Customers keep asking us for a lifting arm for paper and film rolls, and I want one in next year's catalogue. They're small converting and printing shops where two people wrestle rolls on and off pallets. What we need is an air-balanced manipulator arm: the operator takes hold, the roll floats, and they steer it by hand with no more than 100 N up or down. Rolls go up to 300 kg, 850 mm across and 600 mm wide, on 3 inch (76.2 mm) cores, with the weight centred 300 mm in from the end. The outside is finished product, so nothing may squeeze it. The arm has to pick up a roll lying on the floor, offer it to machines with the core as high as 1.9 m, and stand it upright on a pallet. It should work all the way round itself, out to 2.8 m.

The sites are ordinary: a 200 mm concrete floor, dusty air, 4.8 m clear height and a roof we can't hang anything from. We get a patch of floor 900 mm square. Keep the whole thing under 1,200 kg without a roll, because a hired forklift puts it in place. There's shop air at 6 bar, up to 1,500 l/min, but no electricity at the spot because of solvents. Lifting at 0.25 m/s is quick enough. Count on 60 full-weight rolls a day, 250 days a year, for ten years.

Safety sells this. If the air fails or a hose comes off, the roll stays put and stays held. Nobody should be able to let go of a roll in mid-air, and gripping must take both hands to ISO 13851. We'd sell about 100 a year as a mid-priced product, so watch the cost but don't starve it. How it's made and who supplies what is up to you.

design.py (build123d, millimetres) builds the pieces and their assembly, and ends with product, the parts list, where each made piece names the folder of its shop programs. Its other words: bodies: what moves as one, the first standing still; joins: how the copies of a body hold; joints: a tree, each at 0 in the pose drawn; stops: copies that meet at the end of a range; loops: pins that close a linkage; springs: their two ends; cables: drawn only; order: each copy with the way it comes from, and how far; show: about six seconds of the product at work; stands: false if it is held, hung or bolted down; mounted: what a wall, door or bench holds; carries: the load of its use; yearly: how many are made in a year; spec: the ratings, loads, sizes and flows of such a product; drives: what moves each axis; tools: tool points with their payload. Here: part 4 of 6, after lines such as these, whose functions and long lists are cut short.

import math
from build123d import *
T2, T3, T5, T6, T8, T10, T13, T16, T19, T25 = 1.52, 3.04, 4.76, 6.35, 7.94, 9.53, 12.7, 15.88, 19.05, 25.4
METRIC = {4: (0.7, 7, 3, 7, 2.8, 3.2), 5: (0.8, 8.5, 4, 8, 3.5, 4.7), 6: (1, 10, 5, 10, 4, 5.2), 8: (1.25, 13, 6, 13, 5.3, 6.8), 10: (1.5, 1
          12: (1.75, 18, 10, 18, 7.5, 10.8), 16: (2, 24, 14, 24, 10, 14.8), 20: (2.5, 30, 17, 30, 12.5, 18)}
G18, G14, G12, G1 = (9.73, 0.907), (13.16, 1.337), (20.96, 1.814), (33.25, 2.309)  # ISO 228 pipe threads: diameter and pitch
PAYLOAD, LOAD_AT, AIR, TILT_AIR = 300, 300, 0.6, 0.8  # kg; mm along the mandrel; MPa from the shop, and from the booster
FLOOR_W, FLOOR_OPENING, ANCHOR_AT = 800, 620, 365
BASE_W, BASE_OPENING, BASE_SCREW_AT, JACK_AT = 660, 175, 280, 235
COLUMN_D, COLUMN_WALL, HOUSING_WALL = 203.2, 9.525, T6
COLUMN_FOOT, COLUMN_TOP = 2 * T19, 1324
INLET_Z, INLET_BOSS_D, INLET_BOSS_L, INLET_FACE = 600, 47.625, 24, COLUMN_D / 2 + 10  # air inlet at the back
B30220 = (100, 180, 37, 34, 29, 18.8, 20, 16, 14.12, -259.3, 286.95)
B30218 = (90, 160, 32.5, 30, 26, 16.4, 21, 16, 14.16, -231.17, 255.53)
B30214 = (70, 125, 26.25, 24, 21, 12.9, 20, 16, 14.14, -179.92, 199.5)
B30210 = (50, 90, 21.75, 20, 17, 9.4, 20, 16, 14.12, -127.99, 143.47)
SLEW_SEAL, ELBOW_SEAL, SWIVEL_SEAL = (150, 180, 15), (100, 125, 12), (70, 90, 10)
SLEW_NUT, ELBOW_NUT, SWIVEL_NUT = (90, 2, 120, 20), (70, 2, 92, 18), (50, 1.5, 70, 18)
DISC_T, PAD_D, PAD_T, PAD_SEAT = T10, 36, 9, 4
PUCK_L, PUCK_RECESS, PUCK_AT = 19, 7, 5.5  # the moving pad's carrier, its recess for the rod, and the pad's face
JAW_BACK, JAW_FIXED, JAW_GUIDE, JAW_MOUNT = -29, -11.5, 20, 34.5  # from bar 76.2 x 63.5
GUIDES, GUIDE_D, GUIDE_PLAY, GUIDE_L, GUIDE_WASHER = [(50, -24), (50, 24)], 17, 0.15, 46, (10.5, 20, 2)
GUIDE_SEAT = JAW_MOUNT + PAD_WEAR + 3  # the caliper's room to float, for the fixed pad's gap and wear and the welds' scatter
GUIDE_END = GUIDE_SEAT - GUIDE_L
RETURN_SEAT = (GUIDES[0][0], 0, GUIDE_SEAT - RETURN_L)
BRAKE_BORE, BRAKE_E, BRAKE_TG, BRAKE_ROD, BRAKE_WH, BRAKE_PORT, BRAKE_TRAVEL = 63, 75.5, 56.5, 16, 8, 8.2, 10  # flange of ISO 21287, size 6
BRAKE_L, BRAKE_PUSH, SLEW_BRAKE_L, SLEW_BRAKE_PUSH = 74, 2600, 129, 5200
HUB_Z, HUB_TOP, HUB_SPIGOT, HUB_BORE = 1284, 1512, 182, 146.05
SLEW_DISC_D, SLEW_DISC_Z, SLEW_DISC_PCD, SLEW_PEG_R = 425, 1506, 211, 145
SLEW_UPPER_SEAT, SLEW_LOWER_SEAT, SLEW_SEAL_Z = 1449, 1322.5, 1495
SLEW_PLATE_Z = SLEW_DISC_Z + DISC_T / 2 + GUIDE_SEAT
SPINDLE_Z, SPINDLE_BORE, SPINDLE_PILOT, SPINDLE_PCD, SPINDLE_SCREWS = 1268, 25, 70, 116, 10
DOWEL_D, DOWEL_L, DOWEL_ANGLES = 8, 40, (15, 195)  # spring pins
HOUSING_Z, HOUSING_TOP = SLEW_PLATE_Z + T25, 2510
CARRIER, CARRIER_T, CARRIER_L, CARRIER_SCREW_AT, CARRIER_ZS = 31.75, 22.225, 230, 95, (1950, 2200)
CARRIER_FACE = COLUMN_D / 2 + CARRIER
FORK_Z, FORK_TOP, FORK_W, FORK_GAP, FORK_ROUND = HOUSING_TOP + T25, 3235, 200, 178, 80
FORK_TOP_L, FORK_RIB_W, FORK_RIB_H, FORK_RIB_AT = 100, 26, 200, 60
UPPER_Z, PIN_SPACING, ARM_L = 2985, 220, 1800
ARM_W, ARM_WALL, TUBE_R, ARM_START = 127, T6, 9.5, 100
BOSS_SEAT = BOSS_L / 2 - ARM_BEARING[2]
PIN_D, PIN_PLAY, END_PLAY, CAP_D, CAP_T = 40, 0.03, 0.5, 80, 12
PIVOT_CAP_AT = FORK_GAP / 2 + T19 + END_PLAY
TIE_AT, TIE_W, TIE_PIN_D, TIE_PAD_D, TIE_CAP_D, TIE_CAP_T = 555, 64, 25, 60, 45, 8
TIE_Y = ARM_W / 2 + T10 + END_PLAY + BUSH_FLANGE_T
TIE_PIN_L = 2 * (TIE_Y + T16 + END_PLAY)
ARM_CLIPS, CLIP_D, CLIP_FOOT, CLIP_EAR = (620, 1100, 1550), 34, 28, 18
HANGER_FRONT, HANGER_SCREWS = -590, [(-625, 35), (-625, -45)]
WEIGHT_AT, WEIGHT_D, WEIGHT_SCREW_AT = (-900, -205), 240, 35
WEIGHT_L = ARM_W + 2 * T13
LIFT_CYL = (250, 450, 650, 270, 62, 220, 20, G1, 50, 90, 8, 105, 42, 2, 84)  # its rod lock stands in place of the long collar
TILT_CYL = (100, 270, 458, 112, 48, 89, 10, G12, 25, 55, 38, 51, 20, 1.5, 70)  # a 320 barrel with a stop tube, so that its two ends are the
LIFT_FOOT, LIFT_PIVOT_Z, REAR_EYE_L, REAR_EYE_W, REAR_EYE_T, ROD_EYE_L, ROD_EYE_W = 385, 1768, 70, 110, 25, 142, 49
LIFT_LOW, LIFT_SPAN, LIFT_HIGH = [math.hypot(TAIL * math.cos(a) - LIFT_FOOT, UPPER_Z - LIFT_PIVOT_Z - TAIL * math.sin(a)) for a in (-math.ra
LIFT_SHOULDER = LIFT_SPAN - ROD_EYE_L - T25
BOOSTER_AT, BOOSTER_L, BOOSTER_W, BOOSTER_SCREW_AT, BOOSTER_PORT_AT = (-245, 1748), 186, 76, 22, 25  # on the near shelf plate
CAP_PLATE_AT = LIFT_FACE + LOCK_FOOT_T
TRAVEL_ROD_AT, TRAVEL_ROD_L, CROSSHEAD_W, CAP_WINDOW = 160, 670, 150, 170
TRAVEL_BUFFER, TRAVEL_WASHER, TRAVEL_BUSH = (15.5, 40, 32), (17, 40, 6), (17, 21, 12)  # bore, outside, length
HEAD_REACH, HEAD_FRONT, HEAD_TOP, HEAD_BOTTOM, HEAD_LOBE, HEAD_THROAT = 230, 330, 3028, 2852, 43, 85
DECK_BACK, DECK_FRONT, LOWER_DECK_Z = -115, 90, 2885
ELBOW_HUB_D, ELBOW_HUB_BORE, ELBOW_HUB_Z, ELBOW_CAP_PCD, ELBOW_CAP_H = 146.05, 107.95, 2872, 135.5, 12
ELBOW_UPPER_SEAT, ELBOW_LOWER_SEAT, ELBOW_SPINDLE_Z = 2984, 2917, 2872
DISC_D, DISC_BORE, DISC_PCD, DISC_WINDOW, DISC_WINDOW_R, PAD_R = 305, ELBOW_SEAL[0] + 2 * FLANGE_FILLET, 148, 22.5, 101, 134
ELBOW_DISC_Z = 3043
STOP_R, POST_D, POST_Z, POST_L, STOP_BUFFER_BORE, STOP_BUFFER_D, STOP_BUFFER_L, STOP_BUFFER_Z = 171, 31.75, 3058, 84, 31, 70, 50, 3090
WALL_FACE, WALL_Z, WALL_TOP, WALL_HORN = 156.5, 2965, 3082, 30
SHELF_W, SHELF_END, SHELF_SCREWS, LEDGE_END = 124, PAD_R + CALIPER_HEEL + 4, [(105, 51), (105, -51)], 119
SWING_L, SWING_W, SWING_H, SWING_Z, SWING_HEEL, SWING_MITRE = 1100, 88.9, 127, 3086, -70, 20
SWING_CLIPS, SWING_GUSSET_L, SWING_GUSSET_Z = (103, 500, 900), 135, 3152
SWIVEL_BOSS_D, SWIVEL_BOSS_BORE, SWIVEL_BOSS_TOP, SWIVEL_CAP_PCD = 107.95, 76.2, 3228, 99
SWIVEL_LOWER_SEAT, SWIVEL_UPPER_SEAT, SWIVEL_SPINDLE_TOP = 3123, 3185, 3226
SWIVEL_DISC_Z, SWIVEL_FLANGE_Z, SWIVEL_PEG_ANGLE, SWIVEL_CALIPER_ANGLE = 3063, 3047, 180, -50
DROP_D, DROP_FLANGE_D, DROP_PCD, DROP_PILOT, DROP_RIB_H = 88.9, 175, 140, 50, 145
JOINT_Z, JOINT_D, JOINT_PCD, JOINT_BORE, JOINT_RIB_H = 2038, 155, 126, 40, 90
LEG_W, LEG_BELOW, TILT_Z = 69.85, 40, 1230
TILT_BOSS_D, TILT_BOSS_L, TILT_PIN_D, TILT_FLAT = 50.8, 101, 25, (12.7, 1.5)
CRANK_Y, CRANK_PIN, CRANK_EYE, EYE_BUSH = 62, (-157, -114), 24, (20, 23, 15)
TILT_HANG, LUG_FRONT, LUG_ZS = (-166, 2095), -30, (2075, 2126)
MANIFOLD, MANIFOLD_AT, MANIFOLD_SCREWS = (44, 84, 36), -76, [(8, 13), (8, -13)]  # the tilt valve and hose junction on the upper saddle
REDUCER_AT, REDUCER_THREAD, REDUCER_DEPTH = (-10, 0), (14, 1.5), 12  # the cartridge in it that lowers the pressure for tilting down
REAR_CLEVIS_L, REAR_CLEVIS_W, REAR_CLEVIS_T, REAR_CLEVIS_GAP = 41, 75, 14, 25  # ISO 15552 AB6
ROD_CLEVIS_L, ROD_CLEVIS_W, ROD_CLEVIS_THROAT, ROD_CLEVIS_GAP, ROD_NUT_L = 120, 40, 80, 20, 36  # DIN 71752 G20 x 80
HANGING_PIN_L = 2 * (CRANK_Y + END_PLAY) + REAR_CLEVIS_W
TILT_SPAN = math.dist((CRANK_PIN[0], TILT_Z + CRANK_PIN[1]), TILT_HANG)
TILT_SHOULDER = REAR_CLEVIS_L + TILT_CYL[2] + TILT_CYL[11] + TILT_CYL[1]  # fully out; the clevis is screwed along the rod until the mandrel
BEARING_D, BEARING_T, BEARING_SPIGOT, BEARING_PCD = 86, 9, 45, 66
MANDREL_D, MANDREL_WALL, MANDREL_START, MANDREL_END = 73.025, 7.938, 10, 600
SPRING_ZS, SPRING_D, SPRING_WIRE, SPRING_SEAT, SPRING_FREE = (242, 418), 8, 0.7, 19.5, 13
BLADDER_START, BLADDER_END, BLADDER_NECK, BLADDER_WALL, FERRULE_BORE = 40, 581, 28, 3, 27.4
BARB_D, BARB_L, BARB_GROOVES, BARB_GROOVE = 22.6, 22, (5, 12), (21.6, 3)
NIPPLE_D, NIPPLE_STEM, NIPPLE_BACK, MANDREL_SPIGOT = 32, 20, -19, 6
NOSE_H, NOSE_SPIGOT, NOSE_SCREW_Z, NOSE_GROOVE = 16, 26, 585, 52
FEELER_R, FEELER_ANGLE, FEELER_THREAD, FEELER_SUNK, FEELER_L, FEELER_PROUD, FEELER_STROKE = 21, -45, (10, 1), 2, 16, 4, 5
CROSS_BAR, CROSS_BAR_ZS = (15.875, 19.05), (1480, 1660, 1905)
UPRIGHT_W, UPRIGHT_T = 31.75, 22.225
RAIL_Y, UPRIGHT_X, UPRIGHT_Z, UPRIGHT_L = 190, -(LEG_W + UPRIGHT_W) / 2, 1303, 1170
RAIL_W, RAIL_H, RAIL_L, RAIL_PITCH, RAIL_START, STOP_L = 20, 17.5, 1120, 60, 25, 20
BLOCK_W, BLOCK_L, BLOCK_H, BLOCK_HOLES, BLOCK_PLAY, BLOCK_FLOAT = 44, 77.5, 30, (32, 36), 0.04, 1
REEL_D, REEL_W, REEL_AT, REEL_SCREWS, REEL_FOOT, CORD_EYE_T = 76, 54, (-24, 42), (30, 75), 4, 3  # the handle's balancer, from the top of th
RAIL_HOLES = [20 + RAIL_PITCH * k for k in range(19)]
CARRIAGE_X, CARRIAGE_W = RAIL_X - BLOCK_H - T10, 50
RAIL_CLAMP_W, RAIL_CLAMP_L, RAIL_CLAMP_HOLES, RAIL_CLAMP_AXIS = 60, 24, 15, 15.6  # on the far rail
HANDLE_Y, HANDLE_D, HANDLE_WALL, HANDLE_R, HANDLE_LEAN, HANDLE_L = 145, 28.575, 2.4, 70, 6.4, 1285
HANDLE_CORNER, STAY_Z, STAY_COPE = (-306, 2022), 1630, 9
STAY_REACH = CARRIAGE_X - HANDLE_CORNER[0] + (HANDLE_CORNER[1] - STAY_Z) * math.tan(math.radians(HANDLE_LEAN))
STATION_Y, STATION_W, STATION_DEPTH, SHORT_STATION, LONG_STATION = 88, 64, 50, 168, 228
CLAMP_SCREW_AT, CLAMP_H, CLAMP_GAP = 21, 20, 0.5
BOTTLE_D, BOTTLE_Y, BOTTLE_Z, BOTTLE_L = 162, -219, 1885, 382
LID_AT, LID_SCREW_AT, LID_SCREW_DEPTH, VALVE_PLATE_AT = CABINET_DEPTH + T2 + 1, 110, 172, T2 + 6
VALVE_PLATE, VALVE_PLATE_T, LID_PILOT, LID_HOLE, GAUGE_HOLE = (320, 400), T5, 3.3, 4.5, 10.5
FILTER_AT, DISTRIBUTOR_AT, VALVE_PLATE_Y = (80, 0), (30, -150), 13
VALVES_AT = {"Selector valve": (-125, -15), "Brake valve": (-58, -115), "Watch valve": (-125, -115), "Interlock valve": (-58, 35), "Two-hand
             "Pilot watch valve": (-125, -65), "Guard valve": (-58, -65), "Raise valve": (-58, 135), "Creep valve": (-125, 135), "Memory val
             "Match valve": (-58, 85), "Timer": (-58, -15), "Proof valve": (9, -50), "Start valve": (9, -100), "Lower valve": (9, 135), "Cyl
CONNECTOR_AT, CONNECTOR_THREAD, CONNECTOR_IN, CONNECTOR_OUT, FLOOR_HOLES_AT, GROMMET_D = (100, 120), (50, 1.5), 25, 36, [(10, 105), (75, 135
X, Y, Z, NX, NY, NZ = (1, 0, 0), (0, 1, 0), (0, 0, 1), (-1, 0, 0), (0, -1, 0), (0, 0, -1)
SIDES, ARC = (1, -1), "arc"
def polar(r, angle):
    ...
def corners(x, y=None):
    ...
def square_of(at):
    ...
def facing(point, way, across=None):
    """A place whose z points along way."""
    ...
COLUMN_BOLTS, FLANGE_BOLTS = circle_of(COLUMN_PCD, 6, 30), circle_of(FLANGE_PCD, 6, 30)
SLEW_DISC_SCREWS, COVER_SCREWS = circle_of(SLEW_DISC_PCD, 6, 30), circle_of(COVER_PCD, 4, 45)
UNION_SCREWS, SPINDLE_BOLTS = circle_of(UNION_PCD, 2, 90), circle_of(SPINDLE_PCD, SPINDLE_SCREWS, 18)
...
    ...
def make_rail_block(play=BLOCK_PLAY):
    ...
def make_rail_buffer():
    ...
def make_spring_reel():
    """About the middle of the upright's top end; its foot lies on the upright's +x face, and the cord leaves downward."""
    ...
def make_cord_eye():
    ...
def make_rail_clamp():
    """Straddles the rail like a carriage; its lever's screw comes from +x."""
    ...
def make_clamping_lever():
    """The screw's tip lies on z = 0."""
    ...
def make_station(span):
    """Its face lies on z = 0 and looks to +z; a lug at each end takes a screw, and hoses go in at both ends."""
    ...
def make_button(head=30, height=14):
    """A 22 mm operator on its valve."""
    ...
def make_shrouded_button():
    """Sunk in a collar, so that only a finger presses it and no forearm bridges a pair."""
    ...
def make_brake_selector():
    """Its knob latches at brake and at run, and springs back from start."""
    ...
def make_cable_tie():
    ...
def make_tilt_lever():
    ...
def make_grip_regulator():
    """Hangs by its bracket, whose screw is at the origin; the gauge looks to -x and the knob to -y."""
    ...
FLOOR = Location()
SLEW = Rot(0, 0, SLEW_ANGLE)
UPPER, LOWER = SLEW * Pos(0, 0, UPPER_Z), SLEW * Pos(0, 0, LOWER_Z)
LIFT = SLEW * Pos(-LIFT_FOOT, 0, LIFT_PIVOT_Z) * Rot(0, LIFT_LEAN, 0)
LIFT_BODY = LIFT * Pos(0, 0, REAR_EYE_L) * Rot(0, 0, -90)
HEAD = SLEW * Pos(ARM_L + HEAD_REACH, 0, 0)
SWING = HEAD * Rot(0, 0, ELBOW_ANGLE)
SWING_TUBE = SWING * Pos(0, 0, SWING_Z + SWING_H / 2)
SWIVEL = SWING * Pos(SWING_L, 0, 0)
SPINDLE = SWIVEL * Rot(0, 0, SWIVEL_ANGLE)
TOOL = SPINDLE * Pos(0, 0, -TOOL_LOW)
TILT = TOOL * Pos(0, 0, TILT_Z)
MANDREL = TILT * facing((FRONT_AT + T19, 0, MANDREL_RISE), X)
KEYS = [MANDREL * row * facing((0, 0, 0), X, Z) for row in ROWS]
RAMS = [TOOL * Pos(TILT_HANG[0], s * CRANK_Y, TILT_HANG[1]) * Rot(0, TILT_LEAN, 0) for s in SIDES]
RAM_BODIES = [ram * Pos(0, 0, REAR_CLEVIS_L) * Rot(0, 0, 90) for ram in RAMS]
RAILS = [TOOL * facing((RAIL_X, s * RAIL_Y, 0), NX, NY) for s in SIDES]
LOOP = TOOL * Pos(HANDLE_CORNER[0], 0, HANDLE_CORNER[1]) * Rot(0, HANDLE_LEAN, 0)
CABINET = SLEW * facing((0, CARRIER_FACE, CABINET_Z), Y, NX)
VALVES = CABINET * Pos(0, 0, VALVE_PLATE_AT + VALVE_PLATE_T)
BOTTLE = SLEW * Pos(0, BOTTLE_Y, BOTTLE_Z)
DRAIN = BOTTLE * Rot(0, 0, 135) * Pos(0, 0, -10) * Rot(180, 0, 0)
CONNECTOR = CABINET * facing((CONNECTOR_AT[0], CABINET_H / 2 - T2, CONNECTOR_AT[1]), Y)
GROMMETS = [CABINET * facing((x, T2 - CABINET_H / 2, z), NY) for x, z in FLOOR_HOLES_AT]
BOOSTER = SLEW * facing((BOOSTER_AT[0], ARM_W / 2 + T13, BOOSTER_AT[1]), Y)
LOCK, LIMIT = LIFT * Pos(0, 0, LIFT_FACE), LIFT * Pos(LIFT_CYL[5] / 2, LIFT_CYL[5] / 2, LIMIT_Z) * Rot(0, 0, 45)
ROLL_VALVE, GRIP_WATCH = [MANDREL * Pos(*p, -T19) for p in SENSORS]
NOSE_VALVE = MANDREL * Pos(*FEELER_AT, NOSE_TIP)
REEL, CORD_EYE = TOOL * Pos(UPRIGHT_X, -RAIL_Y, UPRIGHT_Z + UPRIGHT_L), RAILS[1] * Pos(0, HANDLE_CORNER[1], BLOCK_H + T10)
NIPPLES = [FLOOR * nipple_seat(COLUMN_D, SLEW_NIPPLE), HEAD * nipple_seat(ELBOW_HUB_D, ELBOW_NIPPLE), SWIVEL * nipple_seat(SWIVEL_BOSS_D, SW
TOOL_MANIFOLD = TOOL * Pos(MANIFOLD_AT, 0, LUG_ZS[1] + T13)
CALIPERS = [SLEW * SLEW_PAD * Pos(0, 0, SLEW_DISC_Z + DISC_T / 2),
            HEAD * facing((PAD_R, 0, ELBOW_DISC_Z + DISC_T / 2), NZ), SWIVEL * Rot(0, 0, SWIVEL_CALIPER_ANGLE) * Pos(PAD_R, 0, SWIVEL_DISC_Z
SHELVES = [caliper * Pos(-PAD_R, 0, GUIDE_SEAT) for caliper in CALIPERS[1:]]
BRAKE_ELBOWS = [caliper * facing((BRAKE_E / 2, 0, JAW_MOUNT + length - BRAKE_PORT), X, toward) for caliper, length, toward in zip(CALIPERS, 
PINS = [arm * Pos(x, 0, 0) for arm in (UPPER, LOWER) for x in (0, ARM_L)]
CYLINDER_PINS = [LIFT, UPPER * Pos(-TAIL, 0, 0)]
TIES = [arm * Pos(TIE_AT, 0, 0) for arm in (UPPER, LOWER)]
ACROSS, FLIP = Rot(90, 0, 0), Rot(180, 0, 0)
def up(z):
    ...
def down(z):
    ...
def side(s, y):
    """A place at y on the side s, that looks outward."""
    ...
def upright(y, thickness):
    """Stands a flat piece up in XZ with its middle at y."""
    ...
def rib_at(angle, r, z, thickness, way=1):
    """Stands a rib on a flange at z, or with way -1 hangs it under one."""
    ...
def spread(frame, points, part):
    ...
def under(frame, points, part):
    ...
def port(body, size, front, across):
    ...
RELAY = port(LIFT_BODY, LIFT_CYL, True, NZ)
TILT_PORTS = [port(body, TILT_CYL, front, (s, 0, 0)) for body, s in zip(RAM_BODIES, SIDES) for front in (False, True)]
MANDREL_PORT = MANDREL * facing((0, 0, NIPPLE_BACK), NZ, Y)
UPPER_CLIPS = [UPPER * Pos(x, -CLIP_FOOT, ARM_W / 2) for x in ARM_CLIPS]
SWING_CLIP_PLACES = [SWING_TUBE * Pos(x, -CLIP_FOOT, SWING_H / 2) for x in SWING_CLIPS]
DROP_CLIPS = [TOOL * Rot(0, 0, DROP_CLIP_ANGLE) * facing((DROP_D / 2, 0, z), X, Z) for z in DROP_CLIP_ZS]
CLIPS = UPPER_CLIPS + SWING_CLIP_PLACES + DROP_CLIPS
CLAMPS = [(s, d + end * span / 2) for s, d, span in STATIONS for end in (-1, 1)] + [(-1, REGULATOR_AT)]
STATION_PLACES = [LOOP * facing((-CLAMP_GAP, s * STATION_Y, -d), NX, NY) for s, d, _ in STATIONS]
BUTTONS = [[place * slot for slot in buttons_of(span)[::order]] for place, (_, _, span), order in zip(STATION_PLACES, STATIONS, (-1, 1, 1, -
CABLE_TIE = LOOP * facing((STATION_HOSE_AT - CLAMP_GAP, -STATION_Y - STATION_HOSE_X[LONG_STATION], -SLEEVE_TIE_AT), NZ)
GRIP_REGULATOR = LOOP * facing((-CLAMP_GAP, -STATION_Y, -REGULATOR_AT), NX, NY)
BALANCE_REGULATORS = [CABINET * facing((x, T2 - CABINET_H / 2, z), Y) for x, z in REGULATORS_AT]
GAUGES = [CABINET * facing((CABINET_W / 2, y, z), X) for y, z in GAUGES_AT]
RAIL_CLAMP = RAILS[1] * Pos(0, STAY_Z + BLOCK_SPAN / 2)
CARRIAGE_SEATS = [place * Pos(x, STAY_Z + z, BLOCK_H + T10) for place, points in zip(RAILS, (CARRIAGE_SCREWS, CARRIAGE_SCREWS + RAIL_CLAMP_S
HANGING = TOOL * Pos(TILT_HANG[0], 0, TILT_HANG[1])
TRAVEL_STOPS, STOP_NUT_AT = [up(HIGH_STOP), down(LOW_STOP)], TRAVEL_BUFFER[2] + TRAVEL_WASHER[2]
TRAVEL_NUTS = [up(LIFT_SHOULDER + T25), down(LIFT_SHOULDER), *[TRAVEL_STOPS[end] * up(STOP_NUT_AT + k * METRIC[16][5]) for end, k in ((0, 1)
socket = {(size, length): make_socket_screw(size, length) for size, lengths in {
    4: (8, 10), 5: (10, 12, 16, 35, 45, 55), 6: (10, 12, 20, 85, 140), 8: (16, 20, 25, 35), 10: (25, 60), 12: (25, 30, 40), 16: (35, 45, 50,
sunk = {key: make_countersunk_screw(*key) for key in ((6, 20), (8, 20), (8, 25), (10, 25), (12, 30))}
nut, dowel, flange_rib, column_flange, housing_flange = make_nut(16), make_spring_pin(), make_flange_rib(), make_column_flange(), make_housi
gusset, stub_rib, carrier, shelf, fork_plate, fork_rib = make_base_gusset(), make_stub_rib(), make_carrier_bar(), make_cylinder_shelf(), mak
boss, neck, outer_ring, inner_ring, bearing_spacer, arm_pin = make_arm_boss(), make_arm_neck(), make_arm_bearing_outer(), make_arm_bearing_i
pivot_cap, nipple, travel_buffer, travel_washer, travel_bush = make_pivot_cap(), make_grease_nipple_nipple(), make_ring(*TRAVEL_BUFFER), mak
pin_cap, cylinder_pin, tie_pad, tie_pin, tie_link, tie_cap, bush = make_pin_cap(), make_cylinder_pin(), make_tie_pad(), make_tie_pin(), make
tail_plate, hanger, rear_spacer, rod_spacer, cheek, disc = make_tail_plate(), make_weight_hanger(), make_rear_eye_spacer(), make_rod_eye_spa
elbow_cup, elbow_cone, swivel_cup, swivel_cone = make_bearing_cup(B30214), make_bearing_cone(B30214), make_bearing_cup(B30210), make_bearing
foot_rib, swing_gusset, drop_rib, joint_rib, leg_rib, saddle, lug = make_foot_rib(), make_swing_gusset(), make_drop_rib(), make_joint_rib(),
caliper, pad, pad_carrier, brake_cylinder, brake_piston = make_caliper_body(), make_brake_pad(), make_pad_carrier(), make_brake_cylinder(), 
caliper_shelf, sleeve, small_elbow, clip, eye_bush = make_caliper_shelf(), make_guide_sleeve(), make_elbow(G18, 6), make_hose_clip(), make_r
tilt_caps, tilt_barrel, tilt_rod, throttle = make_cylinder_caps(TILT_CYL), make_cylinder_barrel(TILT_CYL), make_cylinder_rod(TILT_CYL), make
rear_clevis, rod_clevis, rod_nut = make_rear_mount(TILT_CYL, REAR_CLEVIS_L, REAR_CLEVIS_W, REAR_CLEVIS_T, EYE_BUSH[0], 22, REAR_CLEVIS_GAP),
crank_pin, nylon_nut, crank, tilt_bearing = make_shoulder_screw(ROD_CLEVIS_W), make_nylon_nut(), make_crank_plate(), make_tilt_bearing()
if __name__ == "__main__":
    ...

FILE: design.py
    key_bar, key_spring, ferrule, nose_screw = make_key_bar(), make_key_spring(), make_ring(FERRULE_BORE, NIPPLE_D - 1, BARB_L - 4), make_set_screw(6, 10)
    cross_bar, post, small_washer, rail, block, carriage, stay = make_cross_bar(), make_upright(), make_ring(5.3, 10, 1), make_rail(), make_rail_block(), make_carriage_plate(), make_handle_stay()
    clamp_arm, clamp_cap, short_station, long_station = make_clamp_arm(), make_clamp_cap(), make_station(SHORT_STATION), make_station(LONG_STATION)
    button, stop_button, tilt_lever, rail_buffer, grommet = make_button(22.5, 17), make_button(38, 26), make_tilt_lever(), make_rail_buffer(), make_grommet(GROMMET_D, T2)
    shrouded_button, brake_selector, floating_block = make_shrouded_button(), make_brake_selector(), make_rail_block(BLOCK_FLOAT)
    guide_washer, caliper_spring, arm_clip = make_ring(*GUIDE_WASHER), make_caliper_spring(), make_hose_clip(CLIP_EAR)

    regulator, gauge, tapping_screw, hose_bush, travel_rod = make_balance_regulator(), make_gauge(), make_tapping_screw(), make_hose_bush(), make_rod(16, -TRAVEL_ROD_L, 0)
    anchor, washer, plate_spacer, panel_nut, gauge_nut = make_rod(16, 0, 50), make_ring(17, 30, 3), make_ring(8.4, 16, VALVE_PLATE_AT - T2), make_nut(30, 6, 38), make_nut(10, 5)

    assembly = Compound(children=[
        FLOOR * make_floor_plate(),  # Floor plate-1
        *spread(FLOOR, square_of(ANCHOR_AT), anchor),  # Anchor stud
        *spread(up(T19), square_of(ANCHOR_AT), washer),  # Anchor washer
        *spread(up(T19 + 3), square_of(ANCHOR_AT), nut),  # Anchor nut
        up(T19) * make_base_plate(),  # Base plate-1
        *spread(up(COLUMN_FOOT), square_of(BASE_SCREW_AT), socket[16, 35]),  # Base screw
        *spread(up(T19 + 45), JACKS, socket[16, 45]),  # Jack screw
        *spread(up(COLUMN_FOOT), JACKS, make_nut(16, 8)),  # Jack nut
        up(COLUMN_FOOT) * make_column(),  # Column-1
        *[rib_at(45 + 90 * k, 0, COLUMN_FOOT, T13) * gusset for k in range(4)],  # Base gusset
        facing((0, INLET_FACE, INLET_Z), Y) * make_inlet_boss(),  # Inlet boss-1
        facing((0, INLET_FACE, INLET_Z), Y) * make_air_inlet(),  # Air inlet-1
        *[up(z) * column_flange for z in (COLUMN_TOP - T25, COLUMN_TOP)],  # Column flange
        *[rib_at(60 * k, COLUMN_D / 2, COLUMN_TOP - T25, T10, -1) * flange_rib for k in range(6)],  # Flange rib
        *spread(up(COLUMN_TOP + T25), COLUMN_BOLTS, socket[16, 70]),  # Column bolt
        *under(up(COLUMN_TOP - T25), COLUMN_BOLTS, nut),  # Column nut

        up(HUB_Z) * make_slew_hub(),  # Slew hub-1
        *[rib_at(60 * k, COLUMN_D / 2, COLUMN_TOP + T25, T10) * stub_rib for k in range(6)],  # Stub rib
        up(SLEW_UPPER_SEAT) * make_bearing_cup(B30220),  # Upper slew cup-1
        up(SLEW_UPPER_SEAT) * make_bearing_cone(B30220),  # Upper slew cone-1
        down(SLEW_LOWER_SEAT) * make_bearing_cup(B30218),  # Lower slew cup-1
        down(SLEW_LOWER_SEAT) * make_bearing_cone(B30218),  # Lower slew cone-1
        down(SLEW_SEAL_Z + SLEW_SEAL[2]) * make_lip_seal(SLEW_SEAL),  # Slew seal-1
        SLEW * up(SPINDLE_Z) * make_slew_spindle(),  # Slew spindle-1
        down(SLEW_LOWER_SEAT - B30218[2]) * make_lock_nut(SLEW_NUT),  # Slew lock nut-1
        up(COVER_Z) * make_slew_cover(),  # Slew cover-1
        *spread(down(COVER_Z), COVER_SCREWS, socket[5, 55]),  # Slew cover screw
        up(UNION_Z) * make_union_body(),  # Union body-1
        up(UNION_Z) * make_union_rotor(),  # Union rotor-1
        *spread(down(UNION_Z), UNION_SCREWS, make_union_screw()),  # Union screw
        up(SLEW_DISC_Z) * make_slew_disc(),  # Slew disc-1
        *spread(up(SLEW_DISC_Z + DISC_T), SLEW_DISC_SCREWS, socket[8, 20]),  # Slew disc screw
        SLEW * up(SLEW_PLATE_Z) * make_slew_plate(),  # Slew plate-1
        *spread(SLEW * up(HOUSING_Z), SPINDLE_BOLTS, socket[16, 50]),  # Spindle screw

        *[SLEW * up(z) * housing_flange for z in (HOUSING_Z, HOUSING_TOP - T25)],  # Housing flange
        *[SLEW * Pos(*p, z + DOWEL_L / 2) * dowel for z in (HOUSING_Z, HOUSING_TOP) for p in DOWELS],  # Flange dowel
        *spread(SLEW * up(HOUSING_Z + T25), FLANGE_BOLTS, socket[16, 50]),  # Housing screw
        SLEW * up(HOUSING_Z + T25) * make_housing_tube(),  # Housing tube-1
        SLEW * rib_at(0, COLUMN_D / 2, HOUSING_Z + T25, T10) * make_housing_stiffener(),  # Housing stiffener-1
        *[SLEW * rib_at(60 * k, COLUMN_D / 2, z, T10, way) * flange_rib for z, way in ((HOUSING_Z + T25, 1), (HOUSING_TOP - T25, -1)) for k in range(1, 6)],  # Flange rib
        *[SLEW * up(LIFT_PIVOT_Z) * upright(s * (ARM_W + T13) / 2, T13) * shelf for s in SIDES],  # Cylinder shelf
        *[SLEW * Rot(0, 0, turn) * Pos(0, CARRIER_FACE - CARRIER / 2, z) * carrier for turn in (0, 180) for z in CARRIER_ZS],  # Carrier bar
        SLEW * up(HOUSING_TOP) * make_fork_base(),  # Fork base-1
        *[SLEW * up(FORK_Z) * upright(s * (FORK_GAP + T19) / 2, T19) * fork_plate for s in SIDES],  # Fork plate
        SLEW * Pos((FORK_W - FORK_TOP_L) / 2, 0, FORK_TOP - T19) * make_fork_top(),  # Fork top-1
        *[SLEW * Pos(x, 0, 0) * rib_at(90 * s, FORK_GAP / 2 + T19, FORK_Z, T10) * fork_rib for s in SIDES for x in (FORK_RIB_AT, -FORK_RIB_AT)],  # Fork rib
        *spread(SLEW * up(FORK_Z), FLANGE_BOLTS, socket[16, 70]),  # Fork bolt
        *under(SLEW * up(HOUSING_TOP - T25), FLANGE_BOLTS, nut),  # Fork nut

        UPPER * make_upper_arm_tube(),  # Upper arm tube-1
        LOWER * make_lower_arm_tube(),  # Lower arm tube-1
        *[pin * Rot(0, 0, 180 * k) * neck for k, pin in enumerate(PINS)],  # Arm neck
        *[pin * ACROSS * boss for pin in PINS],  # Arm boss
        *[pin * side(s, BOSS_SEAT) * outer_ring for pin in PINS for s in SIDES],  # Arm bearing outer ring
        *[pin * side(s, BOSS_SEAT) * inner_ring for pin in PINS for s in SIDES],  # Arm bearing inner ring
        *[pin * ACROSS * bearing_spacer for pin in PINS],  # Bearing spacer
        *[pin * ACROSS * arm_pin for pin in PINS],  # Arm pin
        *[pin * side(s, PIVOT_CAP_AT) * pivot_cap for pin in PINS for s in SIDES],  # Pivot cap
        *[pin * side(s, PIVOT_CAP_AT + CAP_T) * sunk[12, 30] for pin in PINS for s in SIDES],  # Pin cap screw
        *[tie * side(s, ARM_W / 2) * tie_pad for tie in TIES for s in SIDES],  # Tie pad
        *[tie * ACROSS * tie_pin for tie in TIES],  # Tie pin
        *[TIES[1] * up(PIN_SPACING / 2) * upright(s * (TIE_Y + T16 / 2), T16) * tie_link for s in SIDES],  # Tie link
        *[tie * side(s, TIE_Y) * bush for s in SIDES for tie in TIES],  # Bronze bush
        *[tie * side(s, TIE_PIN_L / 2) * tie_cap for tie in TIES for s in SIDES],  # Tie cap
        *[tie * side(s, TIE_PIN_L / 2 + TIE_CAP_T) * sunk[8, 20] for tie in TIES for s in SIDES],  # Tie cap screw
        *[UPPER * upright(s * (ARM_W + T13) / 2, T13) * tail_plate for s in SIDES],  # Tail plate
        *[UPPER * upright(s * (WEIGHT_L + T13) / 2, T13) * hanger for s in SIDES],  # Weight hanger
        *[UPPER * Pos(x, 0, z) * side(s, WEIGHT_L / 2 + T13) * socket[12, 25] for s in SIDES for x, z in HANGER_SCREWS],  # Hanger screw
        UPPER * Pos(WEIGHT_AT[0], 0, WEIGHT_AT[1]) * ACROSS * make_counterweight(),  # Counterweight-1
        *[UPPER * Pos(x, 0, z) * side(s, WEIGHT_L / 2 + T13) * socket[12, 30] for s in SIDES for x, z in WEIGHT_SCREWS],  # Weight screw

        LIFT_BODY * make_cylinder_caps(LIFT_CYL),  # Lift cylinder-1
        LIFT_BODY * make_cylinder_barrel(LIFT_CYL),  # Lift barrel-1
        LIFT * up(LIFT_SHOULDER) * make_cylinder_rod(LIFT_CYL),  # Lift piston-1
        LOCK * make_rod_lock(),  # Rod lock-1
        LIMIT * make_limit_valve(),  # Limit valve-1
        LIFT * make_rear_mount(LIFT_CYL, REAR_EYE_L, REAR_EYE_W, REAR_EYE_T, PIN_D + 0.04, 41),  # Rear eye-1
        *spread(LIFT * down(REAR_EYE_L - REAR_EYE_T), corners(LIFT_CYL[5] / 2), socket[20, 50]),  # Rear eye screw
        LIFT * up(LIFT_SPAN) * make_rod_eye(),  # Rod eye-1
        *[pin * ACROSS * cylinder_pin for pin in CYLINDER_PINS],  # Cylinder pin
        *[LIFT * side(s, ARM_W / 2) * FLIP * rear_spacer for s in SIDES],  # Rear eye spacer
        *[CYLINDER_PINS[1] * side(s, ARM_W / 2) * FLIP * rod_spacer for s in SIDES],  # Rod eye spacer
        *[pin * side(s, WEIGHT_L / 2) * pin_cap for pin in CYLINDER_PINS for s in SIDES],  # Pin cap
        *[pin * side(s, WEIGHT_L / 2 + CAP_T) * sunk[12, 30] for pin in CYLINDER_PINS for s in SIDES],  # Pin cap screw
        RELAY * make_relay(),  # Relay-1
        port(LIFT_BODY, LIFT_CYL, False, Z) * make_silencer(),  # Vent silencer-1
        LIFT * up(CAP_PLATE_AT) * make_cap_plate(),  # Cap plate-1
        *spread(LIFT * up(CAP_PLATE_AT + T13), corners(LIFT_CYL[5] / 2), socket[20, 50]),  # Cap plate screw
        *spread(LIFT * up(CAP_PLATE_AT + (T13 - TRAVEL_BUSH[2]) / 2), TRAVEL_RODS, travel_bush),  # Travel bush
        LIFT * up(LIFT_SHOULDER) * make_crosshead(),  # Crosshead-1
        *spread(LIFT * up(LIFT_SHOULDER + T25 + 19), TRAVEL_RODS, travel_rod),  # Travel rod
        *[LIFT * Pos(*p) * place * nut for p in TRAVEL_RODS for place in TRAVEL_NUTS],  # Travel nut
        *[LIFT * Pos(*p) * place * travel_buffer for place in TRAVEL_STOPS for p in TRAVEL_RODS],  # Travel buffer
        *[LIFT * Pos(*p) * place * up(TRAVEL_BUFFER[2]) * travel_washer for place in TRAVEL_STOPS for p in TRAVEL_RODS],  # Travel washer

        *[PINS[1] * upright(s * (FORK_GAP + T19) / 2, T19) * cheek for s in SIDES],  # Head cheek
        HEAD * up(HEAD_TOP - T13) * make_upper_deck(),  # Upper deck-1
        HEAD * up(LOWER_DECK_Z) * make_lower_deck(),  # Lower deck-1
        HEAD * facing((DECK_FRONT - T13, 0, LOWER_DECK_Z + T13), X) * make_head_front(),  # Head front-1
        SHELVES[0] * up(T13) * make_elbow_ledge(),  # Elbow ledge-1
        HEAD * up(ELBOW_HUB_Z) * make_elbow_hub(),  # Elbow hub-1
        HEAD * facing((-WALL_FACE - T13, 0, WALL_Z), X) * make_stop_wall(),  # Stop wall-1
        HEAD * Pos(-STOP_R, 0, POST_Z) * make_stop_post(),  # Stop post-1
        HEAD * Pos(-STOP_R, 0, STOP_BUFFER_Z) * make_ring(STOP_BUFFER_BORE, STOP_BUFFER_D, STOP_BUFFER_L),  # Stop buffer-1
        *[HEAD * place * elbow_cup for place in (up(ELBOW_UPPER_SEAT), down(ELBOW_LOWER_SEAT))],  # Elbow cup
        *[HEAD * place * elbow_cone for place in (up(ELBOW_UPPER_SEAT), down(ELBOW_LOWER_SEAT))],  # Elbow cone
        HEAD * down(HEAD_TOP - 0.5) * make_lip_seal(ELBOW_SEAL),  # Elbow seal-1
        SWING * up(ELBOW_SPINDLE_Z) * make_elbow_spindle(),  # Elbow spindle-1
        SWING * down(ELBOW_LOWER_SEAT - B30214[2]) * make_lock_nut(ELBOW_NUT),  # Elbow lock nut-1
        HEAD * down(ELBOW_HUB_Z) * make_elbow_cap(),  # Elbow cap-1
        *spread(HEAD * down(ELBOW_HUB_Z - 5), ELBOW_CAP_SCREWS, socket[4, 10]),  # Elbow cap screw
        SWING * down(ELBOW_DISC_Z + DISC_T) * Rot(0, 0, 30) * disc,  # Brake disc-1
        *spread(SWING * down(ELBOW_DISC_Z), ELBOW_DISC_SCREWS, sunk[8, 25]),  # Brake disc screw

        SWING * up(SWING_Z - T16) * make_swing_foot(),  # Swing foot-1
        *spread(SWING * up(SWING_Z), FOOT_SCREWS, washer),  # Foot washer
        *spread(SWING * up(SWING_Z + 3), FOOT_SCREWS, socket[16, 35]),  # Foot screw
        SWING_TUBE * make_swing_tube(),  # Swing tube-1
        SWING_TUBE * SWING_HEEL_FACE * facing((0, 0, 0), NX) * make_swing_end(),  # Swing end-1
        *[SWING * rib_at(90 * s, SWING_W / 2, SWING_Z, T8) * foot_rib for s in SIDES],  # Foot rib
        SWING_TUBE * facing((SWING_L, 0, 0), Y, NX) * make_swing_neck(),  # Swing neck-1
        SWIVEL * up(SWING_Z) * make_swivel_boss(),  # Swivel boss-1
        *[SWIVEL * place * swing_gusset for place in (up(SWING_GUSSET_Z), down(SWING_GUSSET_Z + T8))],  # Swing gusset
        SHELVES[1] * up(T13) * make_swivel_ledge(),  # Swivel ledge-1
        SWIVEL * down(SWING_Z) * Pos(-DISC_WINDOW_R, 0) * make_stop_block(),  # Stop block-1
        *[SWIVEL * place * swivel_cup for place in (down(SWIVEL_LOWER_SEAT), up(SWIVEL_UPPER_SEAT))],  # Swivel cup
        *[SWIVEL * place * swivel_cone for place in (down(SWIVEL_LOWER_SEAT), up(SWIVEL_UPPER_SEAT))],  # Swivel cone
        SWIVEL * up(SWING_Z + 0.5) * make_lip_seal(SWIVEL_SEAL),  # Swivel seal-1
        SPINDLE * up(SWIVEL_FLANGE_Z) * make_swivel_spindle(),  # Swivel spindle-1
        SPINDLE * up(SWIVEL_UPPER_SEAT + B30210[2]) * make_lock_nut(SWIVEL_NUT),  # Swivel lock nut-1
        SWIVEL * up(SWIVEL_BOSS_TOP) * make_swivel_cap(),  # Swivel cap-1
        *spread(SWIVEL * up(SWIVEL_BOSS_TOP + T3), SWIVEL_CAP_SCREWS, socket[4, 8]),  # Swivel cap screw
        SPINDLE * up(SWIVEL_DISC_Z) * disc,  # Brake disc-2
        *spread(SPINDLE * up(SWIVEL_DISC_Z + DISC_T), DISC_SCREWS, sunk[8, 25]),  # Brake disc screw
        SPINDLE * Pos(*polar(DISC_WINDOW_R, SWIVEL_PEG_ANGLE), SWIVEL_DISC_Z) * make_stop_peg(),  # Stop peg-1
        *[place * nipple for place in NIPPLES],  # Grease nipple

        *[place * caliper_shelf for place in SHELVES],  # Caliper shelf
        *[screw for place in SHELVES for screw in under(place, SHELF_SCREWS, socket[10, 25])],  # Shelf screw
        *[place * caliper for place in CALIPERS],  # Caliper body
        *[place * seat * pad for seat in (up(JAW_FIXED - PAD_SEAT), down(PUCK_AT + PAD_T)) for place in CALIPERS],  # Brake pad
        *[place * down(PUCK_AT + PAD_T + PUCK_L) * pad_carrier for place in CALIPERS],  # Pad carrier
        *[place * down(PUCK_AT + PAD_T) * sunk[10, 25] for place in CALIPERS],  # Pad screw
        CALIPERS[0] * up(JAW_MOUNT) * Rot(0, 0, 90) * make_brake_cylinder(SLEW_BRAKE_L),  # Slew brake cylinder-1
        CALIPERS[0] * up(JAW_MOUNT) * make_brake_piston(SLEW_BRAKE_L),  # Slew brake piston-1
        *spread(CALIPERS[0] * up(JAW_MOUNT + SLEW_BRAKE_L), BRAKE_SCREWS, socket[6, 140]),  # Slew brake screw
        *[place * up(JAW_MOUNT) * Rot(0, 0, 90) * brake_cylinder for place in CALIPERS[1:]],  # Brake cylinder
        *[place * up(JAW_MOUNT) * brake_piston for place in CALIPERS[1:]],  # Brake piston
        *[place * Pos(*p, JAW_MOUNT + BRAKE_L) * socket[6, 85] for place in CALIPERS[1:] for p in BRAKE_SCREWS],  # Brake cylinder screw
        *[place * Pos(*p) * down(GUIDE_SEAT) * sleeve for place in CALIPERS for p in GUIDES],  # Guide sleeve
        *[place * Pos(*p) * down(GUIDE_END) * guide_washer for place in CALIPERS for p in GUIDES],  # Guide washer
        *[place * Pos(*p) * down(GUIDE_END - GUIDE_WASHER[2]) * socket[10, 60] for place in CALIPERS for p in GUIDES],  # Guide screw
        *[place * Pos(*RETURN_SEAT) * caliper_spring for place in CALIPERS],  # Caliper spring
        *[place * small_elbow for place in (*BRAKE_ELBOWS, LOCK * LOCK_PORT)],  # Port elbow

        SPINDLE * up(SWIVEL_FLANGE_Z - T16) * make_drop_flange(),  # Drop flange-1
        *under(SPINDLE * up(SWIVEL_FLANGE_Z - T16), DROP_SCREWS, socket[12, 30]),  # Drop screw
        TOOL * up(JOINT_Z + T16) * make_drop_tube(),  # Drop tube-1
        *[SPINDLE * rib_at(60 + 120 * k, DROP_D / 2, SWIVEL_FLANGE_Z - T16, T8, -1) * drop_rib for k in range(3)],  # Drop rib
        TOOL * up(JOINT_Z) * make_upper_joint_flange(),  # Upper joint flange-1
        *[TOOL * rib_at(angle, DROP_D / 2, JOINT_Z + T16, T8) * joint_rib for angle in (-60, 0, 60)],  # Joint rib
        *[TOOL * up(z) * saddle for z in LUG_ZS],  # Lug saddle
        *[HANGING * upright(s * CRANK_Y, T19) * lug for s in SIDES],  # Cylinder lug
        TOOL * up(JOINT_Z - T16) * make_lower_joint_flange(),  # Lower joint flange-1
        TOOL * up(JOINT_Z) * make_joint_pilot(),  # Joint pilot-1
        *under(TOOL * up(JOINT_Z - T16), JOINT_SCREWS, socket[12, 30]),  # Joint screw
        TILT * make_leg(),  # Leg-1
        *[TOOL * rib_at(angle, LEG_W / 2, JOINT_Z - T16, T8, -1) * leg_rib for angle in (0, 180)],  # Leg rib
        TILT * ACROSS * make_tilt_boss(),  # Tilt boss-1
        TILT * ACROSS * make_tilt_pin(),  # Tilt pin-1
        TILT * down(TILT_FLAT[1] - TILT_PIN_D / 2 - 12) * make_set_screw(8, 12),  # Tilt pin screw-1

        *[body * tilt_caps for body in RAM_BODIES],  # Tilt cylinder
        *[body * tilt_barrel for body in RAM_BODIES],  # Tilt barrel
        *[ram * up(TILT_SHOULDER) * tilt_rod for ram in RAMS],  # Tilt piston
        *[ram * rear_clevis for ram in RAMS],  # Rear clevis
        *[ram * down(REAR_CLEVIS_L - REAR_CLEVIS_T) * Pos(*p) * socket[10, 25] for ram in RAMS for p in corners(TILT_CYL[5] / 2)],  # Rear clevis screw
        *[ram * down(TILT_SPAN - ROD_CLEVIS_L) * rod_nut for ram in RAMS],  # Rod nut
        *[ram * up(TILT_SPAN) * rod_clevis for ram in RAMS],  # Rod clevis
        *[ram * up(z) * side(1, -EYE_BUSH[2] / 2) * eye_bush for z in (0, TILT_SPAN) for ram in RAMS],  # Eye bush
        HANGING * ACROSS * make_hanging_pin(),  # Hanging pin-1
        *[HANGING * side(s, HANGING_PIN_L / 2) * tie_cap for s in SIDES],  # Tie cap
        *[HANGING * side(s, HANGING_PIN_L / 2 + TIE_CAP_T) * sunk[8, 20] for s in SIDES],  # Tie cap screw
        *[ram * up(TILT_SPAN) * side(s, ROD_CLEVIS_W / 2) * crank_pin for s, ram in zip(SIDES, RAMS)],  # Crank pin
        *[ram * up(TILT_SPAN) * side(-s, ROD_CLEVIS_W / 2) * nylon_nut for s, ram in zip(SIDES, RAMS)],  # Pin nut
        *[place * throttle for place in TILT_PORTS],  # Throttle elbow

        *[TILT * upright(s * CRANK_Y, T19) * crank for s in SIDES],  # Crank plate
        MANDREL * up(-T19) * make_front_plate(),  # Front plate-1
        *[TILT * side(s, CRANK_Y + T19 / 2) * tilt_bearing for s in SIDES],  # Tilt bearing
        *[TILT * side(s, CRANK_Y - T19 / 2) * bush for s in SIDES],  # Bronze bush
        *[TILT * side(s, CRANK_Y + T19 / 2 + BEARING_T) * Pos(*p) * sunk[6, 20] for s in SIDES for p in BEARING_SCREWS],  # Tilt bearing screw
        MANDREL * make_mandrel_flange(),  # Mandrel flange-1
        *spread(MANDREL * down(-T19), MANDREL_SCREWS, socket[12, 40]),  # Mandrel screw
        MANDREL * make_mandrel_tube(),  # Mandrel tube-1
        *[key * key_bar for key in KEYS],  # Key bar
        *[key * Pos(z, 0, SPRING_SEAT) * key_spring for key in KEYS for z in SPRING_ZS],  # Key spring
        MANDREL * make_bladder(),  # Bladder-1
        MANDREL * make_root_nipple(),  # Root nipple-1
        MANDREL * down(-MANDREL_SPIGOT) * make_nut(NIPPLE_STEM, 10),  # Nipple nut-1
        MANDREL_PORT * make_grip_check_valve(),  # Grip check valve-1
        GRIP_WATCH * make_grip_watch_valve(),  # Grip watch valve-1
        ROLL_VALVE * make_roll_valve(),  # Roll valve-1
        ROLL_VALVE * make_roll_plunger(),  # Roll plunger-1
        MANDREL * up(MANDREL_START) * Rot(0, 0, FEELER_ANGLE) * make_bladder_liner(),  # Bladder liner-1
        MANDREL * make_end_nipple(),  # End nipple-1

        *[MANDREL * place * ferrule for place in (up(BLADDER_START + 1), down(BLADDER_END - 1))],  # Ferrule
        MANDREL * make_mandrel_nose(),  # Mandrel nose-1
        NOSE_VALVE * make_nose_valve(),  # Nose valve-1
        NOSE_VALVE * make_nose_plunger(),  # Nose plunger-1
        *[MANDREL * facing((s * (NOSE_GROOVE / 2 + 10), 0, NOSE_SCREW_Z), (s, 0, 0)) * nose_screw for s in SIDES],  # Nose screw

        *[TOOL * Pos(CROSS_BAR_X, 0, z) * cross_bar for z in CROSS_BAR_ZS],  # Cross bar
        *[TOOL * Pos(UPRIGHT_X, s * RAIL_Y, UPRIGHT_Z) * post for s in SIDES],  # Upright
        *[TOOL * Pos(CROSS_BAR_X, 0, z) * side(s, RAIL_Y + UPRIGHT_T / 2) * socket[8, 35] for s in SIDES for z in CROSS_BAR_ZS],  # Upright screw
        *[place * Pos(0, UPRIGHT_Z + RAIL_START) * rail for place in RAILS],  # Rail
        *[place * Pos(0, UPRIGHT_Z + RAIL_START + z, RAIL_H - 8.5) * socket[5, 16] for place in RAILS for z in RAIL_HOLES],  # Rail screw
        *[place * Pos(0, UPRIGHT_Z + z) * rail_buffer for place in RAILS for z in RAIL_STOPS],  # Rail buffer
        *[place * Pos(0, UPRIGHT_Z + z, T13) * socket[6, 20] for place in RAILS for z in RAIL_STOPS],  # Rail stop screw
        *[RAILS[0] * Pos(0, STAY_Z + z) * floating_block for z in (0, BLOCK_SPAN)],  # Floating block
        *[RAILS[1] * Pos(0, STAY_Z + z) * block for z in (0, BLOCK_SPAN)],  # Rail block
        REEL * make_spring_reel(),  # Spring reel-1
        *[REEL * facing((UPRIGHT_W / 2 + REEL_FOOT, 0, -z), X) * socket[5, 12] for z in REEL_SCREWS],  # Reel screw
        CORD_EYE * make_cord_eye(),  # Cord eye-1
        CORD_EYE * up(CORD_EYE_T) * socket[6, 12],  # Cord screw-1
        *[place * Pos(0, STAY_Z, BLOCK_H + T10 / 2) * Rot(0, turn, 0) * up(-T10 / 2) * carriage for place, turn in zip(RAILS, (0, 180))],  # Carriage plate
        *[place * small_washer for place in CARRIAGE_SEATS],  # Carriage washer
        *[place * up(1) * socket[5, 16] for place in CARRIAGE_SEATS],  # Carriage screw
        RAIL_CLAMP * make_rail_clamp(),  # Rail clamp-1
        RAIL_CLAMP * facing((RAIL_W / 2, 0, RAIL_CLAMP_AXIS), X, NY) * make_clamping_lever(),  # Clamping lever-1
        TOOL * Pos(HANDLE_CORNER[0], 0, HANDLE_CORNER[1]) * make_handle_loop(),  # Handle loop-1
        *[TOOL * Pos(CARRIAGE_X - STAY_REACH, s * HANDLE_Y, STAY_Z) * stay for s in SIDES],  # Handle stay
        *[LOOP * facing((0, s * HANDLE_Y, -d - s * T16 / 2), (0, 0, s), NX) * clamp_arm for s, d in CLAMPS],  # Clamp arm
        *[LOOP * Pos(0, s * HANDLE_Y, -d - T16 / 2) * clamp_cap for s, d in CLAMPS],  # Clamp cap
        *[LOOP * facing((CLAMP_H, s * HANDLE_Y + y, -d), X) * socket[5, 35] for s, d in CLAMPS for y in (CLAMP_SCREW_AT, -CLAMP_SCREW_AT)],  # Clamp screw
        *[place * short_station for place in STATION_PLACES[:2]],  # Short station
        *[place * long_station for place in STATION_PLACES[2:]],  # Long station
        *[places[0] * shrouded_button for places in BUTTONS],  # Grip button
        *[places[1] * tilt_lever for places in BUTTONS[:2]],  # Tilt lever
        *[places[k] * button for places, k in zip(BUTTONS, (2, 2, 3, 3))],  # Black button
        *[places[1] * stop_button for places in BUTTONS[2:]],  # Stop button
        *[places[2] * brake_selector for places in BUTTONS[2:]],  # Brake selector
        *[places[4] * shrouded_button for places in BUTTONS[2:]],  # Release button
        CABLE_TIE * make_cable_tie(),  # Cable tie-1
        GRIP_REGULATOR * make_grip_regulator(),  # Grip regulator-1
        *[LOOP * facing((3 - CLAMP_GAP, s * STATION_Y, -d), X) * socket[6, 20] for s, d in CLAMPS],  # Station screw

        BOTTLE * make_air_bottle(),  # Air bottle-1
        BOTTLE * up(BOTTLE_L + 12) * make_safety_valve(),  # Safety valve-1
        BOTTLE * DIAL_SEAT * make_bottle_gauge(),  # Bottle gauge-1
        DRAIN * make_drain_tee(),  # Drain tee-1
        *[SLEW * Pos(s * CARRIER_SCREW_AT, 0, z) * side(-1, CARRIER_FACE + 4) * socket[8, 16] for z in CARRIER_ZS for s in SIDES],  # Bottle screw
        CABINET * make_cabinet(),  # Cabinet-1
        *spread(CABINET * up(T2), CABINET_SCREWS, plate_spacer),  # Plate spacer
        CABINET * up(VALVE_PLATE_AT) * make_valve_plate(),  # Valve plate-1
        *[CABINET * Pos(*CABINET_HOSE, z) * hose_bush for z in (VALVE_PLATE_AT + VALVE_PLATE_T, -CARRIER)],  # Hose bush
        *spread(VALVES, CABINET_SCREWS, socket[8, 25]),  # Cabinet screw
        VALVES * Pos(*FILTER_AT) * make_filter_regulator(),  # Filter regulator-1
        *spread(VALVES * up(3), VALVE_SCREWS[:2], socket[5, 10]),  # Filter screw
        VALVES * Pos(*DISTRIBUTOR_AT) * make_valve(110, 50, VALVE_H, DISTRIBUTOR_PORTS),  # Distributor-1
        VALVES * Pos(*VALVES_AT["Selector valve"]) * make_pilot_valve("Selector valve"),  # Selector valve-1
        VALVES * Pos(*VALVES_AT["Brake valve"]) * make_pilot_valve("Brake valve"),  # Brake valve-1
        VALVES * Pos(*VALVES_AT["Watch valve"]) * make_pilot_valve("Watch valve"),  # Watch valve-1
        VALVES * Pos(*VALVES_AT["Interlock valve"]) * make_pilot_valve("Interlock valve"),  # Interlock valve-1
        VALVES * Pos(*VALVES_AT["Two-hand valve"]) * make_pilot_valve("Two-hand valve"),  # Two-hand valve-1
        VALVES * Pos(*VALVES_AT["Grip valve"]) * make_pilot_valve("Grip valve"),  # Grip valve-1
        VALVES * Pos(*VALVES_AT["Pilot watch valve"]) * make_pilot_valve("Pilot watch valve"),  # Pilot watch valve-1
        VALVES * Pos(*VALVES_AT["Guard valve"]) * make_pilot_valve("Guard valve"),  # Guard valve-1
        VALVES * Pos(*VALVES_AT["Raise valve"]) * make_pilot_valve("Raise valve"),  # Raise valve-1
        VALVES * Pos(*VALVES_AT["Creep valve"]) * make_pilot_valve("Creep valve"),  # Creep valve-1
        VALVES * Pos(*VALVES_AT["Memory valve"]) * make_pilot_valve("Memory valve"),  # Memory valve-1
        VALVES * Pos(*VALVES_AT["Dump valve"]) * make_pilot_valve("Dump valve"),  # Dump valve-1
        VALVES * Pos(*VALVES_AT["Match valve"]) * make_pilot_valve("Match valve"),  # Match valve-1
        VALVES * Pos(*VALVES_AT["Timer"]) * make_pilot_valve("Timer"),  # Timer-1
        VALVES * Pos(*VALVES_AT["Proof valve"]) * make_pilot_valve("Proof valve"),  # Proof valve-1
        VALVES * Pos(*VALVES_AT["Start valve"]) * make_pilot_valve("Start valve"),  # Start valve-1
        VALVES * Pos(*VALVES_AT["Lower valve"]) * make_pilot_valve("Lower valve"),  # Lower valve-1
        VALVES * Pos(*VALVES_AT["Cylinder watch valve"]) * make_pilot_valve("Cylinder watch valve"),  # Cylinder watch valve-1
        VALVES * Pos(*VALVES_AT["Release valve"]) * make_pilot_valve("Release valve"),  # Release valve-1
        *spread(VALVES * up(VALVE_H), VALVE_SCREWS[2:], socket[5, 35]),  # Valve screw
        *[place * regulator for place in BALANCE_REGULATORS],  # Balance regulator
        *[place * down(-T2) * panel_nut for place in BALANCE_REGULATORS],  # Regulator nut
        *[place * gauge for place in GAUGES],  # Gauge
        *[place * down(-T2) * gauge_nut for place in GAUGES],  # Gauge nut
        CONNECTOR * make_tube_connector(),  # Tube connector-1
        CONNECTOR * up(T2) * make_nut(CONNECTOR_THREAD[0], 7, 60),  # Connector nut-1
        *[place * grommet for place in (*GROMMETS, CABINET * Pos(*CABINET_HOSE))],  # Grommet
        BOOSTER * make_booster(),  # Booster-1
        *spread(BOOSTER * up(BOOSTER_W), BOOSTER_SCREWS, socket[6, 85]),  # Booster screw
        TOOL_MANIFOLD * make_tool_manifold(),  # Tool manifold-1
        *spread(TOOL_MANIFOLD * up(MANIFOLD[2]), MANIFOLD_SCREWS, socket[5, 45]),  # Manifold screw
        TOOL_MANIFOLD * Pos(*REDUCER_AT, MANIFOLD[2]) * make_tilt_reducer(),  # Tilt reducer-1
        CABINET * down(LID_AT) * make_cabinet_cover(),  # Cabinet cover-1
        *[CABINET * facing((x, s * LID_H / 2, LID_SCREW_DEPTH), (0, s, 0)) * tapping_screw for x, s in LID_SCREWS],  # Cover screw
        *[place * arm_clip for place in UPPER_CLIPS + SWING_CLIP_PLACES],  # Hose clip
        *[place * clip for place in DROP_CLIPS],  # Drop clip
        *[place * up(2) * socket[6, 10] for place in CLIPS],  # Clip screw
    ])


def spot(frame, *point):
    return [round(v, 3) for v in (frame * Pos(*point)).position]


def way(frame, direction):
    return [round(v, 6) for v in (frame * Pos(*direction)).position - frame.position]


def n(name, *numbers):
    """Copies of a piece by their numbers; the first if none is given."""
    return [f"{name}-{k}" for k in numbers or (1,)]


def run(name, first, last):
    return n(name, *range(first, last + 1))


S355, S235, DC01, C45, CRMO = "structural steel S355", "mild steel S235", "steel DC01", "steel C45", "alloy steel 42CrMo4"
YELLOW, BLACKENED, BRIGHT = "#e3a824 paint", "blackened steel", "zinc steel"


def made(material, finish, *names, **more):
    return {name: {"folder": name.lower().replace(" ", "_"), "material": material, "finish": finish, **more} for name in names}


def standard(size, *names, finish=BLACKENED):
    return {name: {"bought": size, "finish": finish} for name in names}


def bought(what, material, finish, grams, *threads):
    return {"bought": what, "material": material, "finish": finish, "grams": grams, **({"threads": list(threads)} if threads else {})}


def thread(male, size, start, end):
    d, pitch = size if isinstance(size, tuple) else (size, METRIC[size][0])
    return {"male": male, "d": d, "pitch": pitch, "from": list(start), "to": list(end)}


def axial(male, size, start, end):
    return thread(male, size, (0, 0, start), (0, 0, end))


def bearing(name, number, size, cup, cone):
    what = f"taper roller bearing {number}, {size[0]} x {size[1]} x {size[2]}"
    return {f"{name} cup": bought(what, "bearing steel 100Cr6", "ground steel", cup), f"{name} cone": bought(what, "bearing steel 100Cr6", "ground steel", cone)}


def seal(size, grams):
    return bought("rotary shaft seal {} x {} x {}, type A, nbr".format(*size), "rubber NBR", "black rubber", grams)


def lock_nut(size, grams):
    return bought(f"precision bearing nut M{size[0]} x {size[1]} with axial locking screws", C45, BLACKENED, grams, axial(False, size[:2], 0, size[3]))


def cylinder_name(size, option):
    return f"ISO 15552 air cylinder {size[0]} x {size[1]}, {option}, {round(AIR * math.pi * size[0] ** 2 / 4)} N at 6 bar"


def cylinder(name, size, what, finish, caps, barrel, piston):
    _, _, length, width, cap, spacing, screw, pipe, *_, rod_thread, pitch, thread_l = size
    holes = [thread(False, screw, (*p, z), (*p, z + inward * 1.6 * screw)) for p in corners(spacing / 2) for z, inward in ((0, 1), (length, -1))]
    ports = [thread(False, pipe, (0, width / 2, z), (0, width / 2 - port_depth(pipe), z)) for z in (cap / 2, length - cap / 2)]
    return {f"{name} cylinder": bought(what, "aluminium", finish, caps, *holes, *ports), f"{name} barrel": bought(what, "aluminium", "anodised aluminium", barrel),
            f"{name} piston": bought(what, "chromed steel C45", "chrome", piston, axial(True, (rod_thread, pitch), 0, thread_l))}


def brake_unit(name, pistons, length, push, grams):
    what = f"spring-applied, air-released brake cylinder 63 x {BRAKE_TRAVEL}, {pistons} pistons, {push} N, opens at 5 bar, inside thread M10, with a wear indicator"
    return {f"{name} cylinder": bought(what, "aluminium", "black paint", grams, thread(False, G18, (0, -BRAKE_E / 2, length - BRAKE_PORT), (0, 7.5 - BRAKE_E / 2, length - BRAKE_PORT))),
            f"{name} piston": bought(what, "stainless steel", "stainless steel", 120, axial(False, 10, -BRAKE_WH, 16 - BRAKE_WH))}


def valve(what, grams=160):
    return bought(what, "aluminium", "anodised aluminium", grams)


LIFT_UNIT = cylinder_name(LIFT_CYL, "low friction, magnetic piston, with a spring-applied rod lock that holds 30 kN both ways and opens at 4.5 bar")
TILT_UNIT = cylinder_name(TILT_CYL, "for 10 bar, with a 50 stop tube and the rod thread 30 longer")
